**Product**
A two-wheel self-balancing robot car, sold as a teaching kit through a catalogue to schools and university labs. Control courses need a machine that visibly fails when the code is wrong and is cheap enough for one per pair of students.

**What it must do**
- Balance on its two wheels while carrying 0.3 kg on top, the load's centre up to 25 mm above that surface.
- Catch itself after a push that leans it 10 degrees.
- Drive at 0.5 m/s and steer on the spot.
- Sense obstacles ahead and talk to a phone or PC without a wire.
- Run for a 60-minute lesson on one charge.
- Stop its drives by itself after a fall or when a wheel is blocked.

**Must fit with**
- The course's STM32F103 controller, programmed by the labs' four-pin probes, 2.54 mm pitch.
- An 11.1 V nominal supply, charged in the robot within 4 hours by our existing 12.6 V, 1 A charger (5.5 x 2.1 mm plug).

**Limits**
- Storage compartment: 230 mm wide, 100 mm deep, 160 mm high.
- Mass without load: 1.2 kg at most.
- Clears 5 mm floor joints at leans up to 10 degrees.

**Use and care**
- Dry classrooms with hard floors.
- It will fall forwards and backwards many times in a lesson and must stay usable.
- Students should see how it works.
- Tyres, motors, batteries and electronics are changed with hand tools, without soldering or glue.

**Business**
- 2,000 a year.
- Direct cost aim: 60 euro a kit, tooling included and spread over three years.
- Processes and suppliers are open.

# The design

**What a 10 degree push asks of the wheels**

I start at the brief's limits: 1.2 kg centred perhaps 40 mm above the axle, and the 0.3 kg load at 150 mm. Gravity's moment is (1.2 x 0.040 + 0.3 x 0.150) x 9.81 x sin 10° = 0.16 N m, or 0.08 N m a wheel. Each wheel carries half of 1.5 kg, 7.4 N.

At 0.5 m/s a 67 mm wheel turns at 143 rpm. The motor needs speed well above that, because the car catches itself by running under its own lean.

**Geared motors or steppers**

Two direct-drive steppers would have no gear play. At about 280 g each, they would bring a 1.0 kg car to about 1.26 kg, over the limit, and they draw current while standing still. I choose bought 12 V gearmotors of about 150 g with encoders: 30:1, 330 rpm free, 0.1 N m rated and 0.45 N m stalled. A 70:1 box would give 141 rpm free, too slow. The encoder gives 44 x 30 = 1,320 counts a wheel turn, 0.16 mm of travel each. The price is play in four spur stages, which the control loop must live with.

**Shafts above the motors**

The motors lie end to end under a base plate, encoders inward, with 32 mm between them for the cables. The gearbox shaft sits 7 mm off centre. With the shaft below the motor, everything above would stand 14 mm higher: 1.2 kg x 9.81 x 0.014 m x sin 10° adds 0.029 N m. So the shafts go uppermost. The motor brackets are then the lowest point, 6.5 mm above the floor, which leaves the tyres 1.5 mm to give over the 5 mm joints.

**Batteries above the electronics**

The order upwards is base plate, main board, battery deck, load deck. Cells under the board would sit 54 mm lower and save about 0.015 N m at 10 degrees, but changing one would mean removing the board. On top, they are reached by taking off one deck with four screws.

Bought brass posts set the levels. The board stands on 20 mm posts. The upright ultrasonic ranger reaches 49 mm above the plate, so the corner posts are 50 mm. The cells reach 21.9 mm above their deck, so the upper posts are 25 mm.

**A frame that lands on metal first**

Falling, the car first lands at about 75 degrees on the edge of the base plate, before the decks or the ranger touch. That edge should be metal: 3 mm aluminium 5052. Taking each wheel's 7.4 N over the full 91 mm to the middle, the 61.5 mm of plate beside the arrow cut-out sees 7 MPa.

On landing, that edge is 29 mm ahead of the axle, but the car's centre is 31 mm ahead, or 53 mm with the load. So it tips on, and would come down on the decks' edges and the battery leads, which stand out 6 mm. A natural-rubber bumper on each upper post meets the floor before them, at about 80 degrees. The bumpers stand out 9 mm, which leaves them 3 mm to give before the leads touch and makes the car 98 mm deep. Their heads cover the edges of both decks, and so cannot turn away.

The decks are 4 mm clear acrylic. They show the electronics and do not screen the radio from above. The 0.3 kg load in mid-span gives about 0.5 MPa. Acrylic dislikes clamping, so the posts and screws that hold it are only finger-tight.

The brackets are 2 mm steel, bent once and tapped, so no nuts are needed above the gearboxes.

**From shaft to floor**

A plastic hub directly on a 6 mm D-shaft would wear loose under constant reversals. A brass coupling with two M4 set screws grips the shaft and offers the common 12 mm hexagon to the wheel. An axial M4 screw holds the wheel.

The ABS rim carries a hollow natural-rubber tyre. No glue is allowed, so the beads are moulded 4% small. Their grip is estimated at 0.6 N m against 0.45 N m at stall. That leaves out moulding tolerance and the slow relaxing of stretched rubber, so it must be measured on aged tyres, and the beads made smaller if they slip.

The wheel overhangs the gearbox's bronze bush by 14 mm. Lever and tail bush raise 7.4 N to about 13 N on the 6 x 9 mm front bush, 0.24 MPa.

**An hour from three cells**

Three lithium-ion cells in series give 11.1 V. Both motors at rated torque, with the electronics, draw about 1.4 A. Cells of 800 mAh would last 34 minutes. Protected 18650 cells of 2,600 mAh last 2.6 / 1.4 = 1.9 hours.

They sit in a moulded holder whose springs end 0.2 mm short of a bare 65 mm cell. That discourages unprotected cells but is too little to rely on. A three-cell protection board at the holder must guard any cells fitted, at some cost and room. It must switch itself on again after a cell change or a knock, where many such boards wait for a charger. Which board does so, where it goes and how it taps the links between the cells has to be worked out. The barrel socket charges them in place through a fuse and a diode.

The push switch is rated 0.3 A, so it only commands a MOSFET that carries the motor current. Each motor bridge limits current to 2.5 A.

**What 2,000 a year buys**

Plate, decks, brackets and contact strips are laser-cut and need no dies of their own; one deck pattern serves both levels. Rims and tyres run to 4,000 a year each. If a mould costs 3,000 euro, it adds 0.25 euro a piece over three years, so these, the bumpers (8,000 a year) and the cell holder are moulded. Moulding asks for draft, slides for the rim's tyre seat, and openings under the holder's clips. The couplings are turned from hexagon bar, which leaves the drive flats ready-made. Gearmotors, sensor modules, posts, cells and screws are bought.

**Cables through the plate**

Each motor has a flat six-core cable with plugs. The left one rises through the front left slot and the right one through the rear left slot, to sockets at the board's left edge. A plug passes a slot end first: 7.6 x 5.5 mm through 18.5 x 6 mm. The battery leads drop through the middle deck's front left slot to a plug-in terminal. The probe header is to face the rear; so far the model has only its holes in the board.

**Order of assembly and repair**

1. Brackets and posts go on the plate.
2. Gearmotors, couplings, motor cables and wheels follow. The set screws lie inside the rim, so they are tightened before the wheel goes on.
3. The board, its modules and the cables' upper plugs come next.
4. The battery deck is built apart, set on the posts and clamped by the upper posts. The bumpers are pushed over these by hand.
5. The terminal is wired and the cells go in, the middle one first. The top deck closes the stack.

A motor comes out after its wheel, coupling, plug and six screws.

**Check against the brief**

- **Balance with 0.3 kg, 10 degree push:** torque is sufficient. With 0.92 kg of body centred an estimated 36 mm above the axle and the load at 130 mm, each wheel needs 0.061 N m against 0.1 rated. The catch itself is to be tested.
- **0.5 m/s and steering:** speed met. At 9.6 V and 0.061 N m the wheels still turn at about 205 rpm, 0.72 m/s. Steering on the spot, by wheel difference, is to be tested.
- **Obstacle sensing, wireless link, controller, probe:** the first three are met by the ranger, Bluetooth module and STM32F103 board. For the probe, the four-pin header must still be added to the model.
- **60 minutes:** met, about 1.9 hours at rated draw from full nominal capacity. The hour itself takes 1.4 of the 2.6 Ah, which leaves room for charging to only 4.12 V a cell, the stop at 9.6 V and ageing.
- **11.1 V and charger:** met with protected cells. 2.6 Ah at 1 A plus the taper is about three hours, of the 4 allowed. Guarding bare cells is not yet met.
- **Self-stopping:** not yet met, and to be tested. The program must stop the drives beyond 40 degrees and after a driven wheel has stood for one second. If it fails to, a blocked wheel heats its bridge to an estimated 130 °C. Students' programs will fail, so a separate cut-off must switch off both bridges after a fall or a stall; its circuit has to be worked out, and its delay tested against the catch.
- **Size:** met, about 209 x 98 x 140 mm over spokes, bumpers and screw heads, in a compartment of 230 x 100 x 160 mm.
- **Mass:** met, about 1.0 kg by adding up the parts, against 1.2 kg.
- **5 mm joints:** to be tested. The brackets clear the floor by 6.5 mm on unloaded tyres, so the hollow tyres may give 1.5 mm at most. Beyond roughly 20 degrees of lean the motor cables hang lower than 5 mm.
- **Repeated falls:** not yet met, and to be tested. A spring holds its 48 g cell with 7 N, so a knock above 7 / (0.048 x 9.81) = 15 g along the cell can break contact for an instant. Cells that drop some 80 mm and stop within 5 mm exceed that, so a buffer capacitor must carry the controller through; its size needs a test. So does the bumpers' 3 mm of give, with the load on top.
- **Dry classrooms:** met; nothing is sealed.
- **Visible working:** met by open sides and clear decks.
- **Hand-tool repair:** met. The top deck must come off for the cells, and the bumpers and the battery deck too for the ranger or the main board. The outer cells must come out before the middle one.
- **60 euro:** not costed. Bought gearmotors and modules, flat parts cut without dies, the shared deck and moulded wheels serve it, but quotes for parts, tooling and assembly must be added up before release.

**Bare cells, hot bridges, hard landings**

The protection board, the cut-off, the buffer capacitor and the probe header asked for above aren't yet in the model that follows. All hold up its release, and the first two guard against fire or burns.

design.py (build123d, millimetres) builds the pieces and their assembly, and ends with product, the parts list, where each made piece names the folder of its shop programs. Its other words: bodies: what moves as one, the first standing still; joins: how the copies of a body hold; joints: a tree, each at 0 in the pose drawn; stops: copies that meet at the end of a range; couples: gears, screws, belts and cables; rolls: how it runs on the floor; cables: drawn only; order: each copy with the way it comes from, and how far; show: about six seconds of the product at work; along: threaded on before the wire is fixed; yearly: how many are made in a year; spec: the ratings, loads, sizes and flows of such a product; drives: what moves each axis; tools: tool points with their payload; balances: it walks, flies, swims or balances. Part 1 of 2:

FILE: design.py
"""Two-wheel self-balancing robot car: an STM32 teaching kit on two 37 mm gearmotors."""
import math

from build123d import *


DRAFT = 0.6  # degrees, on moulded walls

# ---- Wheels
TYRE_D, WHEEL_W, TRACK = 67, 26, 182
TREAD_PITCHES, TREAD_DEPTH, TREAD_SEAM = 25, 0.9, (0.5, 0.2)
TYRE_WALL, BEAD_STRETCH = 1.9, 1  # the beads are moulded 4% small, and so grip the rim with 0.6 N m
CHEVRON_FROM, CHEVRON_TO, CHEVRON_LONG, CHEVRON_SKEW = 0.7, 6.2, 4, 3
SHOULDER_FROM, SHOULDER_LONG = 8, 5.5
RIM_R, RIM_BORE_R = 26.2, 22.7
BEAD_R, BEAD_FROM, BEAD_TO, BEAD_RIB = 24.6, 8, 11.4, 1.4
SPOKES, SPOKE_PHASE, SPOKE_ROOT, SPOKE_EDGE, SPOKE_FILLET, HUB_FILLET = 10, 28, 1.7, 1.2, 0.3, 1
SPOKE_BACK = 1  # from the wheel's middle plane
HUB_TOP, HUB_R, HUB_CUP_R = 11.8, 7.8, 6.3
HEX_AF, HEX_PLAY, HUB_FLOOR = 12, 0.24, 2  # the 12 mm hexagon seat of hobby wheels
COUPLING_D, COUPLING_L, COUPLING_HEX, COUPLING_FROM, SET_SCREW_AT, SET_SCREW_L = 11.5, 20, 6, 6, 4, 8  # four turns of each M4 set screw hold in the wall: 0.7 d, loaded to 0.4 of yield
COUPLING_BORE, COUPLING_PILOT_D, COUPLING_PILOT = 15.2, 5.8, 15.7

# ---- Gearmotors. Their z runs outward along the axle from the gearbox face, y is up.
FACE_X, SHAFT_OFFSET = 71.5, 7
GEARBOX_D, GEARBOX_L, SLEEVE_T = 37, 27, 0.7
TYPE_PLATE, TYPE_PLATE_T = (29, 15), 0.25
FACE_PCD, FACE_SCREWS, BOSS_D, BOSS_L = 31, 6, 12, 5.5  # the standard face of 37 mm gearboxes: 6 x M3
SHAFT_D, SHAFT_PLAY, SHAFT_L, SHAFT_FLAT, FLAT_L = 6, 0.03, 21, 2.5, 14  # the standard 6 mm D-shaft, 5.5 over the flat
FRONT_PLATE_T, REAR_PLATE_T, GEAR_PIN_D = 3.5, 2.8, 2
PILLAR_R, PILLAR_ANGLES = 14.5, (35, 170, 323)
MOTOR_SCREW_PCD, MOTOR_SCREW_ANGLE = 26, 120
MODULE, SHIFT, BACKLASH, GEAR_W, GEAR_STEP = 0.5, 0.3, 0.04, 4, 4.7
STAGES = [(10, 25), (12, 24), (12, 24), (10, 30)]  # pinion and wheel teeth from the motor out, 30:1
MIDDLE_PIN = (2.5, -9)
CAN_D, CAN_L, CAN_T, CAP_L, ROTOR_SHAFT_D = 33, 16.5, 0.8, 3.5, 2
STACK_D, STACK_L, STACK_Z, MAGNET_L = 23, 7, -34.5, 11
ENCODER_D, ENCODER_T, ENCODER_GAP, DISC_D, DISC_T, DISC_GAP = 31, 1.5, 0.8, 14, 4, 2.2
SOCKET_ANGLE, SOCKET_R, TAG_R, HALL_R, HALL_ANGLES = -26, 10.2, 12.5, 8.8, (180, 254)

# ---- Chassis
PLATE_L, PLATE_W, PLATE_T, PLATE_CORNER, DECK_T = 150, 80, 3, 4, 4
POST_PITCH, BOARD_PITCH, BRACKET_PITCH = (140, 70), (90, 70), (24, 30)
BRACKET_HOLES_X, SPARE_HOLES_X, SPARE_PITCH, HOLDER_SCREW_PITCH = 51.5, 62.25, (14.5, 15.5), 40
SCREW_HOLE, CUT_HOLE, WIDE_HOLE = 3.2, 3.4, 4  # for M3: close, usual and wide
MARK_AT = (9, -35)
MARK_HOLE, MARK_PITCH = 2.9, 4.6  # the least hole and web that the laser cuts in the decks
SLOT_AT, PLATE_SLOT, DECK_SLOT = (58.3, 24), (18.5, 6), (19, 7)
ARROW = [(0, -12.5), (1.5, -12.5), (1.5, -25.8), (4.6, -22.2), (6.3, -23.7), (0, -31)]
BRACKET_W, BRACKET_T, BRACKET_R, BRACKET_RISE, BRACKET_FLANGE = 40, 2, 2, 26.5, 40.5
POST_AF, LONG_POST, UPPER_POST, BOARD_POST, POST_CHAMFER = 4.7, 50, 25, 20, 0.4
POST_THREAD, POST_DRILLED, STUD_L, STUD_NECK = 7, 8.5, 9, (2.3, 1.5)
FLAT_HEAD = (6, 1.3)
MOTOR_SCREW_L, BRACKET_SCREW_L, BOARD_SCREW_L, POST_SCREW_L, LONG_SCREW_L, HOLDER_SCREW_L, WHEEL_SCREW_L = 5, 6, 6, 8, 10, 12, 6
NUT_FLANGE = (8, 0.6)
BUMPER_W, BUMPER_OUT, BUMPER_BACK, BUMPER_HOLE, BUMPER_PLAY = 10, 9, 5, 5.4, 0.1  # out from the decks' edges, back from the post's axis; the hole grips the post's corners

# ---- Cell holder, for three protected 18650 cells with a button top, 68.5 to 70 long
CELL_D, CELL_L, CELL_PITCH = 18.6, 69, 19.8
PLUS_ENDS = [(-1, -1), (0, 1), (1, -1)]  # bay and wall of each cell's plus pole
HOLDER_W, HOLDER_L, HOLDER_H, HOLDER_CORNER, HOLDER_FEET = 61.2, 78, 19, 6.5, 1.8
HOLDER_END, HOLDER_FLOOR, HOLDER_HEEL, HOLDER_EDGE = 1.8, 1.5, 1, 0.6
HEAD_SUNK = 0.6
CLIP_AT, CLIP_L, CLIP_TOP, CLIP_BARB = 21, 19, 18.5, 0.7
DIVIDER_L, DIVIDER_T, DIVIDER_CLIP_L, DIVIDER_BARB = 48, 1, 14, 0.4
EYELET_D, EYELET_HEAD, EYELET_RECESS = 3, (4.6, 0.6), (9, 0.5)
RAMP_W, RAMP_WINDOW = 1.1, (3, 2.5)
POLE_MARK, POLE_MARK_DEPTH, POLE_MARK_AT = (6, 1.2), 0.3, 26
LEAD_HOLES, LEAD_HOLE_D, LINK_WINDOW = [(-12, 6), (-8, 5.2)], 2.6, (1.8, 8)
LEAD_SLOT, LEAD_SLOT_AT = (8.5, 2.2), 30
STRIP_W, STRIP_T, TAG_W = 7.5, 0.3, 3.4
LINK_RIB = (1.2, 0.9)  # the window cuts this rib into two lugs, between which the link strip cannot swing
SPRING_D, SPRING_WIRE, SPRING_COILS, SPRING_FREE = 6, 0.5, 2, 8  # 7 N on the cell, solid at 2.5; too short to reach a bare 65 mm cell

# ---- Main board; places are from its centre
BOARD_L, BOARD_W, BOARD_T, BOARD_CORNER = 96, 76, 1.6, 3
PITCH, PIN, SOCKET_H, STRIP_H = 2.54, 0.64, 8.5, 2.5  # standard 0.1 inch headers
TERMINAL_AT, TERMINAL_PITCH, JACK_AT, SWITCH_AT = (-35.4, -19.5), 5.08, (-35.3, -8.6), (33.6, -29.6)
JACK_PINS, JACK_LUG, JACK_SLOT = [(0, 0, 90), (-6, 0, 90), (-3, -4.7, 0)], (2.5, 0.4), (3, 1)  # the DC-005's flat lugs: place and angle, section, and their plated slots
SWITCH_GRID, SWITCH_TRAVEL = (2.5, 5.4), 2
MOTOR_SOCKETS_AT, XH_PITCH, XH_POLES, XH_AXIS, PLUG_BACK = [(-40.4, 5.1), (-40.4, 23)], 2.5, 6, 3, 10  # JST XH
REGULATOR_AT, COIL_AT, BULK_CAP_AT = (-19.5, -26.6), (-9.3, -26.6), (30.5, -18.4)
RANGER_AT, RANGER_SETBACK, RANGER_BOARD, RANGER_RISE, TRANSDUCER_PITCH, TRANSDUCER_RISE = (0, -20.5), 4.3, (45.2, 20, 1.5), 7.4, 26.4, 9.3
CORE_AT, CORE_ROWS, CORE_PINS, BREAKOUT_X = (8.6, 12.1), 15.24, 20, 25.6
DEBUG_PINS, PROBE_REACH = 4, 10  # the core board's SWD pins point down, and the main board leads them to an angled header at its rear edge
IMU_AT, IMU_PINS, IMU_HOLES = (31.3, 8.5), 8, (12.3, 15.6)
RADIO_AT, RANGER_PINS, RADIO_PINS = (-11, 26.5), 4, 4
CORE_D, LEAD_D = 1.3, 1.4  # over the insulation of the motor cables' cores and of the battery leads

# ---- Worked out from the sizes
AXLE_Z = TYRE_D / 2
MOTOR_Z = AXLE_Z - SHAFT_OFFSET
PLATE_Z = MOTOR_Z + BRACKET_RISE
BRACKET_BEND = BRACKET_RISE - BRACKET_T - BRACKET_R
PLATE_TOP = PLATE_Z + PLATE_T
BOARD_Z = PLATE_TOP + BOARD_POST
BOARD_TOP = BOARD_Z + BOARD_T
MID_DECK_Z = PLATE_TOP + LONG_POST
HOLDER_Z = MID_DECK_Z + DECK_T
TOP_DECK_Z = HOLDER_Z + UPPER_POST
WHEEL_OUT = TRACK / 2 - FACE_X
HUB_SEAT = COUPLING_FROM + COUPLING_L - WHEEL_OUT
REAR_PLATE_Z = SLEEVE_T - GEARBOX_L
GEAR_ROOM = (REAR_PLATE_Z + REAR_PLATE_T, -FRONT_PLATE_T)
LEVELS = [GEAR_ROOM[0] + 0.6 + k * GEAR_STEP for k in range(len(STAGES))]
CAN_END = -GEARBOX_L - CAN_L
CAP_END = CAN_END - CAP_L
ENCODER_FACE = CAP_END - ENCODER_GAP - ENCODER_T
DISC_END = ENCODER_FACE - DISC_GAP - DISC_T
FLOOR_TOP = HOLDER_FEET + HOLDER_FLOOR
CELL_Z = FLOOR_TOP + CELL_D / 2
CURL_Z = HOLDER_FEET + HOLDER_H - HOLDER_CORNER
SLOPE = math.tan(math.radians(DRAFT))
END_INSIDE = HOLDER_L / 2 - HOLDER_END
CELL_TIP = END_INSIDE - STRIP_T - EYELET_HEAD[1]
SPRING_FITTED = END_INSIDE - STRIP_T + CELL_TIP - CELL_L
BAY_R = (CELL_PITCH - DIVIDER_T) / 2
SIDE_TIP, DIVIDER_TIP = [(CELL_D / 2 - barb, CELL_Z + math.sqrt(BAY_R ** 2 - (CELL_D / 2 - barb) ** 2)) for barb in (CLIP_BARB, DIVIDER_BARB)]  # from the cell's axis, and the height
HOLDER_TOP = HOLDER_FEET + HOLDER_H
RAMP_Z = CELL_Z + STRIP_W / 2 + 0.3
LEAD_SLOTS = [(-LEAD_HOLES[0][0], LEAD_SLOT_AT), (LEAD_HOLES[1][0], -LEAD_SLOT_AT)]
TAG_L = math.dist((-CELL_PITCH, CELL_Z), LEAD_HOLES[0])
TAG_ANGLE = math.degrees(math.asin((CELL_Z - LEAD_HOLES[0][1]) / TAG_L))
CUT = Mode.SUBTRACT
ON_FLOOR = (Align.CENTER, Align.CENTER, Align.MIN)


def polar(r, degrees):
    return r * math.cos(math.radians(degrees)), r * math.sin(math.radians(degrees))


def corners(pitch, x=0, y=0):
    return [(x + i * pitch[0] / 2, y + j * pitch[1] / 2) for i in (-1, 1) for j in (-1, 1)]


def row(count, pitch=PITCH):
    return [(k - (count - 1) / 2) * pitch for k in range(count)]


def between(a, to_a, b, to_b):
    """The point at the given distances from a and b, on the right of the line from a to b."""
    span = math.dist(a, b)
    turn = math.acos((to_a ** 2 + span ** 2 - to_b ** 2) / (2 * to_a * span))
    dx, dy = polar(to_a, math.degrees(math.atan2(b[1] - a[1], b[0] - a[0]) - turn))
    return a[0] + dx, a[1] + dy


CENTRES = [MODULE * (pinion + wheel) / 2 for pinion, wheel in STAGES]
OUTPUT = (0, SHAFT_OFFSET)
GEAR_AXES = [(0, 0), between((0, 0), CENTRES[0], MIDDLE_PIN, CENTRES[1]), MIDDLE_PIN, between(MIDDLE_PIN, CENTRES[2], OUTPUT, CENTRES[3]), OUTPUT]
PILLARS = [polar(PILLAR_R, a) for a in PILLAR_ANGLES]
MOTOR_SCREWS = [polar(MOTOR_SCREW_PCD / 2, MOTOR_SCREW_ANGLE + a) for a in (0, 180)]
FACE_HOLES = [polar(FACE_PCD / 2, k * 360 / FACE_SCREWS) for k in range(FACE_SCREWS)]
MOTOR_TAGS = [polar(TAG_R, SOCKET_ANGLE + a) for a in (90, 270)]
BRACKET_SCREWS = [p for s in (-1, 1) for p in corners(BRACKET_PITCH, s * BRACKET_HOLES_X)]
FLANGE_HOLES = [(y, BRACKET_RISE, x - FACE_X) for x, y in corners(BRACKET_PITCH, BRACKET_HOLES_X)]
HOLDER_SCREWS = [(x, 0) for x in row(2, HOLDER_SCREW_PITCH)]
CORE_ROWS_X = [CORE_AT[0] + x for x in row(2, CORE_ROWS)]

# The leads of the through-hole parts on the main board, pin 1 first
TERMINAL_LEADS = [(TERMINAL_AT[0] - x, TERMINAL_AT[1]) for x in row(2, TERMINAL_PITCH)]
SWITCH_LEADS = [(SWITCH_AT[0] + x, SWITCH_AT[1] + y) for y in row(2, SWITCH_GRID[1]) for x in row(3, SWITCH_GRID[0])]
MOTOR_LEADS = [[(x, y - v) for v in row(XH_POLES, XH_PITCH)] for x, y in MOTOR_SOCKETS_AT]
RANGER_LEADS = [(RANGER_AT[0] + x, RANGER_AT[1]) for x in row(RANGER_PINS)]
CORE_LEADS = [(x, CORE_AT[1] + way * y) for x, way in zip(CORE_ROWS_X, (-1, 1)) for y in row(CORE_PINS)]
DEBUG_AT = (CORE_AT[0], CORE_AT[1] + row(CORE_PINS)[0])
DEBUG_LEADS = [(DEBUG_AT[0] + x, DEBUG_AT[1]) for x in row(DEBUG_PINS)]
PROBE_LEADS = [(x, BOARD_W / 2 - PROBE_REACH) for x, y in DEBUG_LEADS]
BREAKOUT_LEADS = [(BREAKOUT_X, CORE_AT[1] + y) for y in row(CORE_PINS)]
IMU_LEADS = [(IMU_AT[0], IMU_AT[1] - y) for y in row(IMU_PINS)]
RADIO_LEADS = [(RADIO_AT[0], RADIO_AT[1] - y) for y in row(RADIO_PINS)]
IMU_MOUNTS = [(IMU_AT[0] + IMU_HOLES[0], IMU_AT[1] + y) for y in row(2, IMU_HOLES[1])]
TERMINAL_DRILL, XH_DRILL, PIN_DRILL = 1.4, 0.95, 1.0


def gear_phases():
    """The angle of each gear, from the rotor to the output, at which all teeth are in mesh."""
    phases = [0]
    for (pinion, wheel), p, q in zip(STAGES[::-1], GEAR_AXES[::-1], GEAR_AXES[-2::-1]):
        line = math.degrees(math.atan2(q[1] - p[1], q[0] - p[0]))
        phases.insert(0, (line + 180 + 180 / pinion - (phases[0] - line) * wheel / pinion) % (360 / pinion))
    return phases


def rod(d, z0, z1, *at, mode=Mode.ADD):
    """Adds a cylinder along z to the part that is being built, or cuts it away, at each place."""
    with Locations(*[(x, y, z0) for x, y in at or [(0, 0)]]):
        Cylinder(d / 2, z1 - z0, align=ON_FLOOR, mode=mode)


def slab(length, width, z0, z1, *at, mode=Mode.ADD):
    """The same for a block."""
    with Locations(*[(x, y, z0) for x, y in at or [(0, 0)]]):
        Box(length, width, z1 - z0, align=ON_FLOOR, mode=mode)


def section(*points, plane=Plane.XZ):
    """A closed outline of straight lines."""
    return plane * Face(Wire.make_polygon(points))


# ================================================================ Chassis
def hole_pattern(post_hole, bracket_hole):
    """The holes that the base plate and the decks have in common."""
    with BuildSketch() as holes:
        with Locations(*corners(POST_PITCH)):
            Circle(post_hole / 2)
        with Locations(*corners(BOARD_PITCH)):
            Circle(CUT_HOLE / 2)
        with Locations(*BRACKET_SCREWS):
            Circle(bracket_hole / 2)
        with Locations(*HOLDER_SCREWS, *corners(SPARE_PITCH, SPARE_HOLES_X), *corners(SPARE_PITCH, -SPARE_HOLES_X)):
            Circle(WIDE_HOLE / 2)
        with Locations(MARK_AT), GridLocations(MARK_PITCH, 0, 2, 1):
            Circle(MARK_HOLE / 2)
    return holes.sketch


def make_base_plate():
    with BuildPart() as plate:
        with BuildSketch():
            RectangleRounded(PLATE_L, PLATE_W, PLATE_CORNER)
            with GridLocations(2 * SLOT_AT[0], 2 * SLOT_AT[1], 2, 2):
                RectangleRounded(*PLATE_SLOT, 2, mode=CUT)
            Polygon(*[(-x, y) for x, y in ARROW[1:-1]], *ARROW[:0:-1], align=None, mode=CUT)
        extrude(amount=PLATE_T)
        extrude(hole_pattern(CUT_HOLE, SCREW_HOLE), amount=PLATE_T, mode=CUT)  # the close holes set each bracket within 0.1 and 0.3 degrees
    return plate.part


def make_deck():
    with BuildPart() as deck:
        with BuildSketch():
            RectangleRounded(PLATE_L, PLATE_W, PLATE_CORNER)
            with GridLocations(2 * SLOT_AT[0], 2 * SLOT_AT[1], 2, 2):
                RectangleRounded(*DECK_SLOT, 0.6, mode=CUT)
        extrude(amount=DECK_T)
        extrude(hole_pattern(SCREW_HOLE, WIDE_HOLE), amount=DECK_T, mode=CUT)
    return deck.part


def bracket_upright():
    with BuildSketch() as upright:
        Circle(BRACKET_W / 2)
        Rectangle(BRACKET_W, BRACKET_BEND, align=(Align.CENTER, Align.MIN))
        SlotCenterToCenter(2 * SHAFT_OFFSET, BOSS_D + 0.3, rotation=90, mode=CUT)  # takes the boss either way up
        with Locations(*FACE_HOLES):
            Circle(CUT_HOLE / 2, mode=CUT)
    return upright.sketch


def bracket_flange():
    """From the end of the bend inward."""
    with BuildSketch() as flange:
        Rectangle(BRACKET_W, BRACKET_FLANGE - BRACKET_R, align=(Align.CENTER, Align.MIN))
        fillet(flange.vertices().group_by(Axis.Y)[-1], 3)
    return flange.sketch


def make_motor_bracket():
    with BuildPart() as bracket:
        extrude(bracket_upright(), amount=BRACKET_T)
        with BuildSketch(Plane.XZ.offset(-BRACKET_BEND)):
            Rectangle(BRACKET_W, BRACKET_T, align=(Align.CENTER, Align.MIN))
        revolve(axis=Axis((0, BRACKET_BEND, -BRACKET_R), (-1, 0, 0)), revolution_arc=90)
        extrude(Plane((0, BRACKET_RISE, -BRACKET_R), (1, 0, 0), (0, 1, 0)) * bracket_flange(), amount=-BRACKET_T)
        with Locations(*FLANGE_HOLES):  # tapped M3
            Cylinder(1.5, 2 * BRACKET_T, rotation=(90, 0, 0), mode=CUT)
    return bracket.part


def hexagon_post(length, tapped_ends):
    """A standard hexagon spacer, with blind M3 holes in the ends given as (z, way in)."""
    flat, corner = POST_AF / 2, POST_AF / math.sqrt(3)
    with BuildPart() as post:
        with BuildSketch():
            RegularPolygon(flat, 6, major_radius=False)
        extrude(amount=length)
        revolve(section((0, 0), (corner - POST_CHAMFER, 0), (corner + 0.1, POST_CHAMFER + 0.1), (corner + 0.1, length - POST_CHAMFER - 0.1),
                        (corner - POST_CHAMFER, length), (0, length)), Axis.Z, mode=Mode.INTERSECT)
        for z, way in tapped_ends:
            hole = [(0, 0), (1.7, 0), (1.5, 0.2), (1.5, POST_THREAD), (1.25, POST_THREAD), (1.25, POST_DRILLED), (0, POST_DRILLED + 0.75)]
            revolve(section(*[(r, z + way * depth) for r, depth in hole]), Axis.Z, mode=CUT)
    return post.part


def make_long_post():
    return hexagon_post(LONG_POST, [(0, 1), (LONG_POST, -1)])


def make_board_post():
    return hexagon_post(BOARD_POST, [(0, 1), (BOARD_POST, -1)])


def make_upper_post():
    neck_r, neck_l = STUD_NECK[0] / 2, STUD_NECK[1]
    with BuildPart() as post:
        add(hexagon_post(UPPER_POST, [(UPPER_POST, -1)]))
        revolve(section((0, 0), (neck_r, 0), (neck_r, -neck_l), (1.5, -neck_l), (1.5, 0.4 - STUD_L), (1.1, -STUD_L), (0, -STUD_L)), Axis.Z)
    return post.part


def make_bumper():
    """A rubber block on an upper post; +y looks out. Its head covers the edges of both decks, which keep it from turning."""
    edge = (PLATE_W - POST_PITCH[1]) / 2
    out, lip = edge + BUMPER_OUT, edge + BUMPER_PLAY
    side = [(-BUMPER_BACK, BUMPER_PLAY), (lip, BUMPER_PLAY), (lip, -DECK_T), (out, -DECK_T)]
    with BuildPart() as bumper:
        extrude(section(*side, *[(y, UPPER_POST - z) for y, z in side[::-1]], plane=Plane.YZ), amount=BUMPER_W / 2, both=True)
        fillet(bumper.edges().group_by(Axis.Y)[-1], 2)
        rod(BUMPER_HOLE, 0, UPPER_POST, mode=CUT)
    return bumper.part


# ================================================================ Wheels
def make_coupling():
    r, corner, hex_from = COUPLING_D / 2, HEX_AF / math.sqrt(3), COUPLING_L - COUPLING_HEX
    with BuildPart() as coupling:
        with BuildSketch():
            RegularPolygon(HEX_AF / 2, 6, major_radius=False)
        extrude(amount=COUPLING_L)
        revolve(section((SHAFT_D / 2 + 0.3, 0), (r - 0.5, 0), (r, 0.5), (r, hex_from - 1.3), (r + 1.3, hex_from), (r + 1.3, COUPLING_L - 1.1), (r + 0.2, COUPLING_L),
                        (2.2, COUPLING_L), (2, COUPLING_L - 0.2), (2, COUPLING_PILOT), (COUPLING_PILOT_D / 2, COUPLING_PILOT), (COUPLING_PILOT_D / 2, COUPLING_BORE),
                        (SHAFT_D / 2, COUPLING_BORE), (SHAFT_D / 2, 0.3)), Axis.Z, mode=Mode.INTERSECT)
        with Locations((0, 0, SET_SCREW_AT)):
            Cylinder(2, 2 * corner, rotation=(90, 0, 0), mode=CUT)
    return coupling.part


def make_rim():
    half, root_r = WHEEL_W / 2, HUB_R + 0.7
    seat = [(BEAD_R, BEAD_FROM - BEAD_RIB), (RIM_R, BEAD_FROM - BEAD_RIB + 0.2), (RIM_R, BEAD_FROM - 0.2), (BEAD_R, BEAD_FROM), (BEAD_R, BEAD_TO),
            (RIM_R, BEAD_TO + 0.2), (RIM_R, half - 0.3), (RIM_R - 0.3, half), (BEAD_R + 0.3, half), (BEAD_R - 0.2, half - 0.6), (RIM_BORE_R + 0.25, half - 0.6)]
    with BuildPart() as spoke:
        with BuildSketch(Plane.XZ):
            with BuildLine():
                ThreePointArc((HUB_R - 0.6, HUB_TOP - 0.2), (15, half + 0.3), (RIM_BORE_R + 0.7, half - 1.1))
                Polyline((RIM_BORE_R + 0.7, half - 1.1), (RIM_BORE_R + 0.7, SPOKE_BACK), (HUB_R - 0.6, SPOKE_BACK), (HUB_R - 0.6, HUB_TOP - 0.2))
            make_face()
        extrude(amount=SPOKE_ROOT, both=True)
        extrude(section((-SPOKE_ROOT / 2, SPOKE_BACK), (SPOKE_ROOT / 2, SPOKE_BACK), (SPOKE_EDGE / 2, half + 1), (-SPOKE_EDGE / 2, half + 1), plane=Plane.YZ),
                amount=RIM_R, dir=(1, 0, 0), mode=Mode.INTERSECT)
    with BuildPart() as rim:
        revolve(section(*seat, (RIM_BORE_R, SPOKE_BACK), *[(r, -z) for r, z in seat[::-1]]), Axis.Z)
        revolve(section((2.15, SPOKE_BACK), (root_r, SPOKE_BACK), (HUB_R, HUB_TOP), (HUB_CUP_R, HUB_TOP), (HUB_CUP_R - 0.2, HUB_SEAT + HUB_FLOOR),
                        (2.15, HUB_SEAT + HUB_FLOOR)), Axis.Z)
        with PolarLocations(0, SPOKES, SPOKE_PHASE):
            add(spoke.part)
        with BuildSketch(Plane.XY.offset(SPOKE_BACK)):
            RegularPolygon((HEX_AF + HEX_PLAY) / 2, 6, major_radius=False)
        extrude(amount=HUB_SEAT - SPOKE_BACK, taper=DRAFT, mode=CUT)
        with Locations((0, 0, SPOKE_BACK)):
            Cone(HEX_AF / 2 + 1.1, HEX_AF / 2, 0.8, align=ON_FLOOR, mode=CUT)
        for near, far, radius in ((2 * HUB_R, RIM_R, SPOKE_FILLET), (0, 2 * HUB_R, HUB_FILLET)):
            roots = rim.edges().filter_by(GeomType.HYPERBOLA).filter_by(lambda edge: edge.bounding_box().size.Z > HUB_TOP / 2)
            fillet(roots.filter_by(lambda edge: near < math.hypot(edge.center().X, edge.center().Y) < far), radius)
    return rim.part


def tyre_hollow():
    """Half of the section of the tyre's hollow and of the rim's room, out to the axis."""
    r, half, bead = TYRE_D / 2 - TREAD_DEPTH - TYRE_WALL, WHEEL_W / 2, BEAD_R - BEAD_STRETCH
    with BuildSketch(Plane.XZ) as hollow:
        with BuildLine():
            Polyline((0, half), (0, 0), (r, 0), (r - 0.5, 9))
            RadiusArc((r - 0.5, 9), (r - 2.6, half - TYRE_WALL), -2.2)
            Polyline((r - 2.6, half - TYRE_WALL), (RIM_R + 1.2, half - TYRE_WALL), (RIM_R, BEAD_FROM - 0.2), (BEAD_R, BEAD_FROM), (bead, BEAD_FROM + 0.1),
                     (bead, BEAD_TO - 0.1), (BEAD_R, BEAD_TO), (RIM_R, BEAD_TO + 0.2), (RIM_R, half), (0, half))
        make_face()
    return hollow.sketch


def make_tyre():
    r, half = TYRE_D / 2, WHEEL_W / 2
    base, (seam_w, seam_h) = r - TREAD_DEPTH, TREAD_SEAM
    with BuildPart() as blocks:
        with BuildSketch(Plane.YZ.offset(RIM_R)):
            apex, tail = -CHEVRON_SKEW / 2, CHEVRON_SKEW / 2
            Polygon((apex - CHEVRON_LONG / 2, CHEVRON_FROM), (apex + CHEVRON_LONG / 2, CHEVRON_FROM), (tail + CHEVRON_LONG / 2, CHEVRON_TO),
                    (tail - CHEVRON_LONG / 2, CHEVRON_TO), align=None)
            with Locations((0, SHOULDER_FROM)):
                Rectangle(SHOULDER_LONG, half, align=(Align.CENTER, Align.MIN))
        extrude(amount=r - RIM_R + 1)
        with BuildSketch(Plane.XZ):
            with BuildLine():
                Polyline((base - 1.2, 0), (r, 0), (r - 0.2, 7), (r - 0.6, 10.4))
                RadiusArc((r - 0.6, 10.4), (r - 2.9, half - 0.2), -2.7)
                Polyline((r - 2.9, half - 0.2), (r - 3.7, half - 1.5), (base - 1.2, 9.5), (base - 1.2, 0))
            make_face()
        revolve(axis=Axis.Z, mode=Mode.INTERSECT)
    with BuildPart() as tyre:
        with BuildSketch(Plane.XZ):
            with BuildLine():
                Polyline((RIM_R + 1.6, half), (RIM_R, half - 0.3), (0, half - 0.3), (0, 0), (base + seam_h, 0), (base + seam_h, seam_w / 4), (base, seam_w / 2), (base - 0.5, 9.4))
                RadiusArc((base - 0.5, 9.4), (base - 4, half), -3.7)
                Line((base - 4, half), (RIM_R + 1.6, half))
            make_face()
        revolve(axis=Axis.Z)
        revolve(tyre_hollow(), Axis.Z, mode=CUT)
        with PolarLocations(0, TREAD_PITCHES, -90):
            add(blocks.part)
        mirror(about=Plane.XY)
    return tyre.part


# ================================================================ Gearmotor with encoder: one bought unit
def gear(teeth, shift, z):
    """An involute spur gear's outline at height z, with a tooth on +x."""
    pitch_r, pressure = MODULE * teeth / 2, math.radians(20)
    base_r, tip_r, root_r = pitch_r * math.cos(pressure), pitch_r + MODULE * (1 + shift), pitch_r - MODULE * (1.25 - shift)
    thick = MODULE * (math.pi / 2 + 2 * shift * math.tan(pressure)) - BACKLASH

    def half_angle(r):
        at = math.acos(min(base_r / r, 1))
        return math.degrees(thick / (2 * pitch_r) + math.tan(pressure) - pressure - math.tan(at) + at)

    radii, edges = [base_r, 0.6 * base_r + 0.4 * tip_r, tip_r], []
    for k in range(teeth):
        a, step = k * 360 / teeth, 360 / teeth
        up, down = [polar(r, a - half_angle(r)) for r in radii], [polar(r, a + half_angle(r)) for r in radii[::-1]]
        roots = [polar(root_r, a + b) for b in (-half_angle(root_r), half_angle(root_r), step - half_angle(root_r))]
        edges += [Edge.make_line(roots[0], up[0]), Edge.make_three_point_arc(*up), Edge.make_line(up[2], down[0]), Edge.make_three_point_arc(*down),
                  Edge.make_line(down[2], roots[1]), Edge.make_line(roots[1], roots[2])]
    return Plane.XY.offset(z) * Face(Wire(edges))


def make_gearbox_front_plate():
    with BuildPart() as plate:
        rod(GEARBOX_D - 2 * SLEEVE_T, -FRONT_PLATE_T, 0)
        rod(GEARBOX_D, -SLEEVE_T, 0)
        rod(BOSS_D, 0, BOSS_L, OUTPUT)
        chamfer(plate.edges().group_by(Axis.Z)[-1], 0.4)
        rod(4.5, *GEAR_ROOM, *PILLARS)
        rod(2, GEAR_ROOM[0], GEAR_ROOM[0] + 6, *PILLARS, mode=CUT)
        rod(3, -FRONT_PLATE_T, 0, *FACE_HOLES, mode=CUT)
        rod(SHAFT_D + 2.5, -FRONT_PLATE_T, BOSS_L, OUTPUT, mode=CUT)
        rod(GEAR_PIN_D, -FRONT_PLATE_T, 2 - FRONT_PLATE_T, *GEAR_AXES[1:4], mode=CUT)
    return plate.part


def make_gearbox_rear_plate():
    with BuildPart() as plate:
        rod(GEARBOX_D - 2 * SLEEVE_T, REAR_PLATE_Z, GEAR_ROOM[0])
        rod(CAN_D - 0.5, -GEARBOX_L, REAR_PLATE_Z)
        rod(7, -GEARBOX_L, GEAR_ROOM[0], mode=CUT)
        rod(4.5, GEAR_ROOM[0] - 2.5, GEAR_ROOM[0], OUTPUT, mode=CUT)
        rod(GEAR_PIN_D, GEAR_ROOM[0] - 2, GEAR_ROOM[0], *GEAR_AXES[1:4], mode=CUT)
        rod(2.2, -GEARBOX_L, GEAR_ROOM[0], *PILLARS, *MOTOR_SCREWS, mode=CUT)
        rod(4, -GEARBOX_L, GEAR_ROOM[0] - 1.8, *PILLARS, mode=CUT)
    return plate.part


def make_gearbox_sleeve():
    with BuildPart() as type_plate:
        with BuildSketch(Plane.XZ), Locations((0, -GEARBOX_L / 2)):
            RectangleRounded(*TYPE_PLATE, 1.2)
        extrude(amount=-GEARBOX_D)
        rod(GEARBOX_D + 2 * TYPE_PLATE_T, -GEARBOX_L, 0, mode=Mode.INTERSECT)
    with BuildPart() as sleeve:
        rod(GEARBOX_D, -GEARBOX_L, -SLEEVE_T)
        fillet(sleeve.edges().group_by(Axis.Z)[0], SLEEVE_T)
        add(type_plate.part)
        rod(GEARBOX_D - 2 * SLEEVE_T, REAR_PLATE_Z, 0, mode=CUT)
        rod(CAN_D + 0.6, -GEARBOX_L, REAR_PLATE_Z, mode=CUT)
    return sleeve.part


def make_gearbox_screw():
    with BuildPart() as screw:
        rod(3.8, 0, 1.3)
        rod(2, -5, 0)
        slab(4, 0.5, 0.6, 1.3, mode=CUT)
    return screw.part


def make_gear_pin():
    with BuildPart() as pin:
        rod(GEAR_PIN_D, GEAR_ROOM[0] - 2, GEAR_ROOM[1] + 2)
    return pin.part


def cluster_gear(stage):
    """The wheel of one stage and the pinion of the next, on a hub that runs between the plates."""
    with BuildPart() as cluster:
        extrude(gear(STAGES[stage][1], -SHIFT, LEVELS[stage] + 0.5), amount=GEAR_W - 1)
        extrude(gear(STAGES[stage + 1][0], SHIFT, LEVELS[stage] + GEAR_W - 0.5), amount=GEAR_STEP + 0.7)
        rod(3.4, GEAR_ROOM[0] + 0.1, GEAR_ROOM[1] - 0.1)
        rod(GEAR_PIN_D + 0.04, *GEAR_ROOM, mode=CUT)
    return cluster.part


def make_first_gear():
    return cluster_gear(0)


def make_second_gear():
    return cluster_gear(1)


def make_third_gear():
    return cluster_gear(2)


def make_output_shaft():
    with BuildPart() as shaft:
        rod(SHAFT_D - SHAFT_PLAY, LEVELS[3], SHAFT_L)
        chamfer(shaft.edges().group_by(Axis.Z)[-1], 0.4)
        slab(SHAFT_D, 2, SHAFT_L - FLAT_L, SHAFT_L, (0, SHAFT_FLAT + 1), mode=CUT)
        extrude(gear(STAGES[3][1], -SHIFT, LEVELS[3]), amount=GEAR_W)
        rod(8, LEVELS[3] + GEAR_W, GEAR_ROOM[1] - 0.1)
        rod(4, GEAR_ROOM[0] + 0.1, LEVELS[3])
        rod(3 - SHAFT_PLAY, GEAR_ROOM[0] - 2.3, LEVELS[3])
    return shaft.part


def bush(bore, outside, z0, z1):
    with BuildPart() as part:
        rod(outside, z0, z1)
        rod(bore, z0, z1, mode=CUT)
    return part.part


def make_output_bush():
    return bush(SHAFT_D + 0.01, SHAFT_D + 2.5, -FRONT_PLATE_T, BOSS_L)


def make_tail_bush():
    return bush(3.01, 4.5, GEAR_ROOM[0] - 2.5, GEAR_ROOM[0])


def make_rotor_bush():
    return bush(ROTOR_SHAFT_D + 0.04, 5, 0, 2.5)


def make_motor_can():
    with BuildPart() as can:
        rod(CAN_D, CAN_END + 5, -GEARBOX_L)
        rod(CAN_D - 0.4, CAN_END, CAN_END + 5)
        rod(7, -GEARBOX_L, 2.5 - GEARBOX_L)
        rod(CAN_D - 2 * CAN_T, CAN_END, -GEARBOX_L - CAN_T, mode=CUT)
        rod(3.2, -GEARBOX_L - 1.8, -GEARBOX_L, *MOTOR_SCREWS)
        rod(2, -GEARBOX_L - 1.8, -GEARBOX_L, *MOTOR_SCREWS, mode=CUT)
        rod(5, CAN_END, 2.5 - GEARBOX_L, mode=CUT)
        with PolarLocations(0, 4, SOCKET_ANGLE):
            slab(3, 2.5, CAN_END, CAN_END + 1.5, (CAN_D / 2, 0), mode=CUT)
    return can.part


def make_magnet():
    with BuildPart() as magnet:
        inner, outer, z0, z1 = STACK_D / 2 + 0.4, CAN_D / 2 - CAN_T, STACK_Z - MAGNET_L / 2, STACK_Z + MAGNET_L / 2
        revolve(section((inner, z0), (outer, z0), (outer, z1), (inner, z1)), Axis.Z, revolution_arc=130)
    return magnet.part


def make_end_cap():
    with BuildPart() as cap:
        rod(CAN_D - 0.4, CAP_END, CAN_END + 1.5)
        extrude(Plane.XY.offset(CAN_END) * crimp_band(), amount=1.5, mode=CUT)
        rod(CAN_D - 4, CAP_END + 1.5, CAN_END + 1.5, mode=CUT)
        rod(9, CAP_END - ENCODER_GAP, CAP_END + 1.7)
        rod(5, CAP_END - ENCODER_GAP, CAP_END + 1.7, mode=CUT)
        rod(4, CAP_END - ENCODER_GAP, CAP_END, *MOTOR_TAGS)
        rod(1.2, CAP_END - ENCODER_GAP, CAN_END, *MOTOR_TAGS, mode=CUT)
    return cap.part


def crimp_band():
    """The can's rim between the four lugs of the end cap."""
    with BuildSketch() as band:
        Circle(CAN_D / 2)
        Circle(CAN_D / 2 - CAN_T, mode=CUT)
        with PolarLocations(CAN_D / 2, 4, SOCKET_ANGLE):
            Rectangle(3, 2.5, mode=CUT)
    return band.sketch


def make_brush():
    """A carbon block on its leaf, and the tag that carries the encoder board."""
    with BuildPart() as brush:
        rod(1.2, ENCODER_FACE - 3, CAN_END + 1, (TAG_R, 0))
        slab(TAG_R - 5, 0.3, CAN_END - 1, CAN_END + 1, ((TAG_R + 5) / 2, 0))
        slab(3, 2, CAN_END - 1, CAN_END + 1, (4.3, 0))
    return brush.part


def make_rotor_shaft():
    with BuildPart() as shaft:
        rod(ROTOR_SHAFT_D, DISC_END, LEVELS[0] + GEAR_W)
        rod(4, -GEARBOX_L - 2, -GEARBOX_L - 0.1)
    return shaft.part


def make_pinion():
    with BuildPart() as pinion:
        extrude(gear(STAGES[0][0], SHIFT, LEVELS[0]), amount=GEAR_W)
        rod(ROTOR_SHAFT_D, *GEAR_ROOM, mode=CUT)
    return pinion.part


def make_armature():
    with BuildPart() as stack:
        with BuildSketch(Plane.XY.offset(STACK_Z)):
            Circle(STACK_D / 2)
            Circle(STACK_D / 2 - 1.5, mode=CUT)
            with PolarLocations(STACK_D / 2, 3, 60):
                Rectangle(5, 2.5, mode=CUT)
            with PolarLocations(STACK_D / 4, 3):
                Rectangle(STACK_D / 2 - 1, 3)
            Circle(3)
            Circle(ROTOR_SHAFT_D / 2, mode=CUT)
        extrude(amount=STACK_L / 2, both=True)
    return stack.part


def make_winding():
    with BuildPart() as coil:
        with BuildSketch(Plane.YZ.offset(3.1)), Locations((0, STACK_Z)):
            RectangleRounded(8, STACK_L + 5, 2.5)
            Rectangle(3, STACK_L, mode=CUT)
        extrude(amount=5.9)
    return coil.part


def make_commutator():
    with BuildPart() as commutator:
        rod(5.5, CAP_END + 1.8, STACK_Z - STACK_L / 2)
        with PolarLocations(2.75, 3):
            slab(1, 0.3, CAP_END + 1.8, CAN_END + 2, mode=CUT)
        rod(ROTOR_SHAFT_D, CAP_END, STACK_Z, mode=CUT)
    return commutator.part


def make_encoder_board():
    with BuildPart() as board:
        with BuildSketch(Plane.XY.offset(ENCODER_FACE)):
            Circle(ENCODER_D / 2)
            with PolarLocations(SOCKET_R + 2, 1, SOCKET_ANGLE):
                Rectangle(9, 17.6)
            Circle(3.5, mode=CUT)
            with Locations(*MOTOR_TAGS):
                Circle(0.6, mode=CUT)
            with PolarLocations(SOCKET_R, 1, SOCKET_ANGLE), GridLocations(0, XH_PITCH, 1, XH_POLES):
                Circle(XH_DRILL / 2, mode=CUT)
        extrude(amount=ENCODER_T)
    return board.part


def make_hall_sensor():
    with BuildPart() as sensor:
        slab(1.5, 4, DISC_END + 0.5, ENCODER_FACE - 2.5, (HALL_R, 0))
        slab(0.4, 0.4, ENCODER_FACE - 2.5, ENCODER_FACE, *[(HALL_R, y) for y in row(3, 1.27)])
    return sensor.part


def make_encoder_disc():
    with BuildPart() as disc:
        rod(DISC_D, DISC_END, DISC_END + DISC_T)
        chamfer(disc.edges().group_by(Axis.Z)[0], 0.4)
        rod(5, DISC_END + DISC_T, ENCODER_FACE - 0.3)
        rod(ROTOR_SHAFT_D, DISC_END, ENCODER_FACE, mode=CUT)
    return disc.part


# ================================================================ Battery
def holder_outline():
    """The outline of an end wall: drafted below the curl, round above it."""
    x, top = HOLDER_W / 2, HOLDER_TOP
    with BuildSketch(Plane.XZ) as outline:
        with BuildLine():
            foot = x - SLOPE * (CURL_Z - HOLDER_FEET)
            Polyline((x, CURL_Z), (foot, HOLDER_FEET), (-foot, HOLDER_FEET), (-x, CURL_Z))
            RadiusArc((-x, CURL_Z), (HOLDER_CORNER - x, top), HOLDER_CORNER)
            Line((HOLDER_CORNER - x, top), (x - HOLDER_CORNER, top))
            RadiusArc((x - HOLDER_CORNER, top), (x, CURL_Z), HOLDER_CORNER)
        make_face()
        fillet(outline.vertices().group_by(Axis.Y)[0], HOLDER_HEEL)
    return outline.sketch


def holder_room():
    """All that lies between the end walls and above the floor and the side walls, but for clips, dividers, ribs and ramps."""
    x, top = CELL_PITCH + BAY_R, FLOOR_TOP + HOLDER_H
    with BuildPart() as room:
        side = [(x - SLOPE * (CURL_Z - FLOOR_TOP), FLOOR_TOP), (x, CURL_Z), (HOLDER_W, CURL_Z), (HOLDER_W, top)]
        extrude(section(*side, *[(-u, z) for u, z in side[::-1]]), amount=HOLDER_L, both=True)
        ends = [(END_INSIDE + SLOPE * (z - CELL_Z), z) for z in (FLOOR_TOP, top)]
        extrude(section(*ends, *[(-y, z) for y, z in ends[::-1]], plane=Plane.YZ), amount=HOLDER_W, both=True, mode=Mode.INTERSECT)
        with BuildSketch(Plane.XY.offset(FLOOR_TOP)), PolarLocations(0, 2), Locations((CELL_PITCH / 2, -END_INSIDE)):
            Rectangle(LINK_RIB[0] + 0.2, 2 * LINK_RIB[1] + 0.2)
        extrude(amount=HOLDER_H, taper=DRAFT, mode=CUT)
    return room.part


def lengthwise(y, *steps):
    """A side view that is symmetric about y, from (half length, height) steps."""
    return section(*[(y + u, z) for u, z in steps], *[(y - u, z) for u, z in steps[::-1]], plane=Plane.YZ)


def clips():
    """The lengths of side wall and divider that rise over the cells' middle, each with a lead-in above its barb."""
    with BuildPart() as side:
        x = CELL_PITCH + SIDE_TIP[0]
        extrude(section((x - 0.03, CELL_Z), (HOLDER_W, CELL_Z), (HOLDER_W, CLIP_TOP), (x + 0.3, CLIP_TOP), (x, SIDE_TIP[1] + 0.3)), amount=HOLDER_L / 2, both=True)
        extrude(holder_outline(), amount=HOLDER_L / 2, both=True, mode=Mode.INTERSECT)
        extrude([lengthwise(y, (CLIP_L / 2 + 0.05, CELL_Z), (CLIP_L / 2, CURL_Z), (CLIP_L / 2 - 2.5, CLIP_TOP)) for y in (-CLIP_AT, CLIP_AT)],
                amount=HOLDER_W, both=True, mode=Mode.INTERSECT)
    with BuildPart() as divider:
        x, back = DIVIDER_TIP[0], BAY_R + DIVIDER_T
        extrude(section((x - 0.03, CELL_Z), (back, CELL_Z), (back - 0.1, CLIP_TOP), (BAY_R + 0.2, CLIP_TOP), (x, DIVIDER_TIP[1] + 0.3)), amount=DIVIDER_CLIP_L, both=True)
        extrude(lengthwise(0, (DIVIDER_CLIP_L / 2, CELL_Z), (DIVIDER_CLIP_L / 2 - 1.5, CLIP_TOP)), amount=HOLDER_W, both=True, mode=Mode.INTERSECT)
        with BuildSketch(Plane.XY.offset(CELL_Z)), Locations((CELL_PITCH / 2, 0)):
            Rectangle(DIVIDER_T, DIVIDER_L)
        extrude(amount=FLOOR_TOP - CELL_Z, taper=-DRAFT)
    with BuildPart() as both:
        add([side.part, divider.part])
        mirror(about=Plane.YZ)
    return both.part


def clip_windows():
    """The room under each barb, open through the floor so that the mould can form it."""
    with BuildPart() as windows:
        for bay, y, length, barb in ((CELL_PITCH, -CLIP_AT, CLIP_L, SIDE_TIP), (CELL_PITCH, CLIP_AT, CLIP_L, SIDE_TIP), (0, 0, DIVIDER_CLIP_L, DIVIDER_TIP)):
            with BuildPart() as window:
                x, tip = bay + BAY_R, (bay + barb[0], barb[1])
                with BuildSketch(Plane.XZ):
                    with BuildLine():
                        Polyline(tip, (x - 2, tip[1]), (x - 2.3, 0), (x + SLOPE * CELL_Z, 0), (x, CELL_Z))
                        RadiusArc((x, CELL_Z), tip, -BAY_R)
                    make_face()
                extrude(amount=HOLDER_L / 2, both=True)
                extrude(lengthwise(y, (length / 2 + 0.5, 0), (length / 2 + 0.3, CLIP_TOP)), amount=HOLDER_W, both=True, mode=Mode.INTERSECT)
        mirror(about=Plane.YZ)
    return windows.part


def at_plus_ends():
    """The middle of each bay, turned so that +y looks at its plus pole."""
    return Locations(*[Location((bay * CELL_PITCH, 0, 0), 90 - 90 * side) for bay, side in PLUS_ENDS])


def ramps():
    """A wedge on the wall above each plus contact, which pushes the cell back on its spring as it is pressed down."""
    back, crest = END_INSIDE + 0.5, CELL_TIP + 0.05
    with BuildPart() as ramp:
        extrude(section((back, RAMP_Z), (crest, RAMP_Z), (END_INSIDE + 0.2, HOLDER_TOP), (back, HOLDER_TOP), plane=Plane.YZ), amount=RAMP_W, both=True)
        extrude(section((-RAMP_W / 2, RAMP_Z), (RAMP_W / 2, RAMP_Z), (RAMP_W / 2 - 0.1, HOLDER_TOP), (0.1 - RAMP_W / 2, HOLDER_TOP)), amount=HOLDER_L, both=True, mode=Mode.INTERSECT)
    with BuildPart() as three, at_plus_ends():
        add(ramp.part)
    return three.part


def ramp_windows():
    """The room under each ramp, open through the floor so that the mould can form it."""
    (wide, deep), wall = RAMP_WINDOW, END_INSIDE + SLOPE * (RAMP_Z - CELL_Z)
    with BuildPart() as window:
        extrude(section((wall, RAMP_Z), (wall - deep, RAMP_Z), (wall - deep - 0.8, 0), (wall + SLOPE * RAMP_Z, 0), plane=Plane.YZ), amount=wide, both=True)
        extrude(section((-wide / 2, RAMP_Z), (wide / 2, RAMP_Z), (wide / 2 + 0.8, 0), (-wide / 2 - 0.8, 0)), amount=HOLDER_L, both=True, mode=Mode.INTERSECT)
    with BuildPart() as three, at_plus_ends():
        add(window.part)
    return three.part


def floor_recesses():
    """A plus and a minus in each bay, and two slots by which the minus lead passes under the floor, out of the cells' reach."""
    with BuildSketch(Plane.XY.offset(FLOOR_TOP)) as marks, at_plus_ends():
        with Locations((0, POLE_MARK_AT), (0, -POLE_MARK_AT)):
            Rectangle(*POLE_MARK)
        with Locations((0, POLE_MARK_AT)):
            Rectangle(*POLE_MARK, rotation=90)
    with BuildSketch(Plane.XY.offset(FLOOR_TOP)) as slots, Locations(*LEAD_SLOTS):
        SlotOverall(*LEAD_SLOT, rotation=90)
    with BuildPart() as recesses:
        extrude(marks.sketch, amount=-POLE_MARK_DEPTH)
        extrude(slots.sketch, amount=-HOLDER_FLOOR, taper=2 * DRAFT)
    return recesses.part


def end_wall_openings(side):
    """The eyelet holes, their recesses and the link's window in the front (-1) or rear (1) wall; the leads leave at the front."""
    face = Plane(origin=(0, side * HOLDER_L / 2, 0), x_dir=(-side, 0, 0), z_dir=(0, side, 0))
    with BuildPart() as openings:
        with BuildSketch(face):
            with Locations((0, CELL_Z)), GridLocations(CELL_PITCH, 0, 3, 1):
                Circle(EYELET_D / 2 + 0.05)
            with Locations((CELL_PITCH / 2, CELL_Z)):
                Rectangle(*LINK_WINDOW)
            if side < 0:
                with Locations(*LEAD_HOLES):
                    Circle(LEAD_HOLE_D / 2)
        extrude(amount=-HOLDER_END - LINK_RIB[1] - 0.3)
        with BuildSketch(face), Locations((0, CELL_Z)), GridLocations(CELL_PITCH, 0, 3, 1):
            Circle(EYELET_RECESS[0] / 2)
        extrude(amount=-EYELET_RECESS[1])
    return openings.part


def make_cell_holder():
    with BuildPart() as holder:
        extrude(holder_outline(), amount=HOLDER_L / 2, both=True)
        fillet(holder.edges().filter_by(Axis.Y, reverse=True), HOLDER_EDGE)
        add(holder_room(), mode=CUT)
        add([clips(), ramps()])
        add([clip_windows(), ramp_windows(), floor_recesses()], mode=CUT)
        with Locations(*HOLDER_SCREWS):  # screw pads and feet
            Cone(4.7, 4.9, HOLDER_FEET, align=ON_FLOOR)
        with GridLocations(HOLDER_SCREW_PITCH, HOLDER_L - 12, 2, 2):
            Cone(1.2, 1.4, HOLDER_FEET, align=ON_FLOOR)
        with Locations(*[(x, y, FLOOR_TOP - HEAD_SUNK) for x, y in HOLDER_SCREWS]):  # the heads lie clear of the cells
            CounterSinkHole(SCREW_HOLE / 2, 3.36, FLOOR_TOP, 90)
            Cone(3.4, 3.5, HEAD_SUNK, align=ON_FLOOR, mode=CUT)
        for side in (-1, 1):
            add(end_wall_openings(side), mode=CUT)
    return holder.part


def make_link_strip():
    with BuildPart() as strip:
        with BuildSketch():
            SlotCenterPoint((CELL_PITCH / 2, 0), (0, 0), STRIP_W)
            Circle(EYELET_D / 2 + 0.05, mode=CUT)
        extrude(amount=STRIP_T)
    return strip.part


def make_lead_tag():
    with BuildPart() as tag:
        with BuildSketch():
            Circle(STRIP_W / 2)
            SlotCenterPoint((TAG_L / 2, 0), (0, 0), TAG_W)
            Circle(EYELET_D / 2 + 0.05, mode=CUT)
            with Locations((TAG_L, 0)):
                Circle(LEAD_D / 2, mode=CUT)
        extrude(amount=STRIP_T)
    return tag.part

def make_contact_spring():
    with BuildPart() as spring:
        Cylinder(SPRING_D / 2, SPRING_FITTED, align=ON_FLOOR)
        Cylinder(SPRING_D / 2 - SPRING_WIRE, SPRING_FITTED, align=ON_FLOOR, mode=CUT)
    return spring.part


def make_eyelet():
    """A tubular rivet as set: its head is the cell's contact, and its tail is split into a star."""
    tail = EYELET_RECESS[1] - HOLDER_END
    with BuildPart() as eyelet:
        rod(EYELET_HEAD[0], STRIP_T, STRIP_T + EYELET_HEAD[1])
        fillet(eyelet.edges().group_by(Axis.Z)[-1], 0.5)
        rod(EYELET_D, tail - 0.4, STRIP_T)
        with PolarLocations(1.9, 6):
            slab(1.8, 1.1, tail - 0.4, tail)
        rod(EYELET_D - 0.7, tail - 0.4, STRIP_T, mode=CUT)
    return eyelet.part


def make_cell():
    with BuildPart() as cell:
        rod(CELL_D, 0, CELL_L - 1.2)
        chamfer(cell.edges().filter_by(GeomType.CIRCLE), 0.45)
        rod(6.6, CELL_L - 1.2, CELL_L)
        fillet(cell.edges().group_by(Axis.Z)[-1], 0.5)
    return cell.part


# ================================================================ Main board and the bought parts on it
def jack_lugs():
    return Locations(*[Location((x, y, 0), angle) for x, y, angle in JACK_PINS])


def make_main_board():
    with BuildPart() as board:
        with BuildSketch():
            RectangleRounded(BOARD_L, BOARD_W, BOARD_CORNER)
            for drill, places in ((SCREW_HOLE, corners(BOARD_PITCH) + IMU_MOUNTS), (TERMINAL_DRILL, TERMINAL_LEADS), (XH_DRILL, MOTOR_LEADS[0] + MOTOR_LEADS[1]),
                                  (PIN_DRILL, SWITCH_LEADS + RANGER_LEADS + CORE_LEADS + DEBUG_LEADS + PROBE_LEADS + BREAKOUT_LEADS + IMU_LEADS + RADIO_LEADS)):
                with Locations(*places):
                    Circle(drill / 2, mode=CUT)
            with Locations(JACK_AT), jack_lugs():
                SlotOverall(*JACK_SLOT, mode=CUT)
        extrude(amount=BOARD_T)
    return board.part


def make_terminal_header():
    poles = row(2, TERMINAL_PITCH)
    with BuildPart() as header:
        slab(10.8, 9.5, 0, 8.6, (0, -3.25))
        slab(9.4, 6.5, 1, 7.4, (0, -4.75), mode=CUT)
        rod(1, -3.4, 0, *[(x, 0) for x in poles])
        slab(1, 5.5, 3.7, 4.7, *[(x, -4.25) for x in poles])
    return header.part


def make_terminal_plug():
    poles = row(2, TERMINAL_PITCH)
    with BuildPart() as plug:
        extrude(section((-15.8, 0.1), (-8, 0.1), (-8, 8.6), (-3, 8.6), (-3, 10.6), (-4.5, 10.6), (-8, 9.6), (-9.5, 10.8), (-15, 10.8), (-15.8, 10), plane=Plane.YZ),
                amount=5.15, both=True)
        slab(9.42, 6.3, 1, 7.4, (0, -4.85))
        slab(1, 5.5, 3.7, 4.7, *[(x, -4.25) for x in poles], mode=CUT)
        slab(3.4, 6.5, 2, 7, *[(x, -12.55) for x in poles], mode=CUT)
        rod(3.6, 7, 11, *[(x, -12.2) for x in poles], mode=CUT)
    return plug.part


def make_terminal_clamp():
    with BuildPart() as clamp:
        slab(3.4, 5.7, 2, 7, (0, -12.15))
        slab(2.6, 5.2, 2.5, 5.2, (0, -12.4), mode=CUT)
        rod(3.3, 7, 8.6, (0, -12.2))
        slab(3.4, 0.6, 7.9, 8.6, (0, -12.2), mode=CUT)
    return clamp.part


def make_barrel_socket():
    """For a 5.5 x 2.1 plug, which enters from -x."""
    with BuildPart() as socket:
        slab(3.5, 9, 0, 11, (-11.95, 0))
        with BuildSketch(Plane.YZ.offset(-10.2)):
            Rectangle(8.6, 6.3, align=(Align.CENTER, Align.MIN))
            with Locations((0, 6.3)):
                Circle(4.1)
        extrude(amount=10.9)
        with BuildSketch(Plane.YZ.offset(-13.7)), Locations((0, 6.3)):
            Circle(3.15)
            Circle(1, mode=CUT)
        extrude(amount=10, mode=CUT)
        with jack_lugs():
            slab(*JACK_LUG, -3.4, 4)
        slab(JACK_LUG[0], 0.8, 3.6, 4, (JACK_PINS[2][0], JACK_PINS[2][1] + 0.2))
    return socket.part


def make_motor_socket():
    """JST XH, six poles, side entry from -y; the slots in its roof key the plug."""
    poles = row(XH_POLES, XH_PITCH)
    with BuildPart() as socket:
        slab(17.4, 7, 0, 6.1, (0, -4.1))
        slab(0.9, 2.4, 0, 3, (-8.25, 0.6), (8.25, 0.6))
        slab(15.8, 5.2, 0.9, 5.1, (0, -5), mode=CUT)
        slab(1.4, 5.2, 5.1, 6.1, (poles[0], -5), (poles[-1], -5), mode=CUT)
        slab(PIN, 6.6, XH_AXIS - PIN / 2, XH_AXIS + PIN / 2, *[(x, PIN / 2 - 3.3) for x in poles])
        slab(PIN, PIN, -2.2, XH_AXIS, *[(x, 0) for x in poles])
    return socket.part


def make_motor_plug():
    poles = row(XH_POLES, XH_PITCH)
    with BuildPart() as plug:
        slab(15.82, 5.2, 0.9, 5.1, (0, -5))
        slab(1.2, 5.2, 5.1, 5.8, (poles[0], -5), (poles[-1], -5))
        slab(17.2, 2.4, 0.3, 5.8, (0, 1.2 - PLUG_BACK))
        slab(PIN, 4.2, XH_AXIS - PIN / 2, XH_AXIS + PIN / 2, *[(x, -4.5) for x in poles], mode=CUT)
        slab(1.8, 2.4, XH_AXIS - 1.1, XH_AXIS + 1.1, *[(x, 1.2 - PLUG_BACK) for x in poles], mode=CUT)
    return plug.part


def make_switch_base():
    with BuildPart() as base:
        slab(8.4, 8.4, 0, 4.2)
        extrude(switch_latch(), amount=4.2, both=True, mode=CUT)
        slab(8.4, 7.2, 0, 4.2)
        slab(5.2, 5.2, 1, 4.2, mode=CUT)
        rod(0.7, -3.4, 0, *[(x, y) for x in row(3, SWITCH_GRID[0]) for y in row(2, SWITCH_GRID[1])])
    return base.part


def switch_latch():
    """The T that holds the switch's cover on its base."""
    side = [(1.5, 4.2), (1.5, 2), (2.8, 2), (2.8, 0.9)]
    return section(*side, *[(-x, z) for x, z in side[::-1]])


def make_switch_cover():
    with BuildPart() as cover:
        extrude(switch_latch(), amount=4.2, both=True)
        slab(8.4, 7.2, 0, 4.2, mode=CUT)
        slab(8.4, 8.4, 4.2, 8.6)
        chamfer(cover.edges().group_by(Axis.Z)[-1], 0.3)
        slab(5.2, 5.2, 4.2, 7.6, mode=CUT)
        slab(3.6, 3.6, 7.6, 8.6, mode=CUT)
    return cover.part


def make_switch_plunger():
    with BuildPart() as plunger:
        slab(5.1, 5.1, 1 + SWITCH_TRAVEL, 7.6)
        slab(3.5, 3.5, 7.6, 11.2)
        slab(3.2, 2.4, 11.2, 14.4)
        chamfer(plunger.edges().group_by(Axis.Z)[-1], 0.25)
    return plunger.part


def pin_socket(count):
    """A 2.54 socket strip along y."""
    places = [(0, y) for y in row(count)]
    with BuildPart() as socket:
        slab(2.5, count * PITCH + 0.4, 0, SOCKET_H)
        slab(PIN - 0.02, PIN - 0.02, 2, SOCKET_H, *places, mode=CUT)
        slab(0.6, 0.3, -3, 0, *places)
    return socket.part


def make_core_socket():
    return pin_socket(CORE_PINS)


def make_sensor_socket():
    return pin_socket(IMU_PINS)


def make_short_socket():
    return pin_socket(RANGER_PINS)
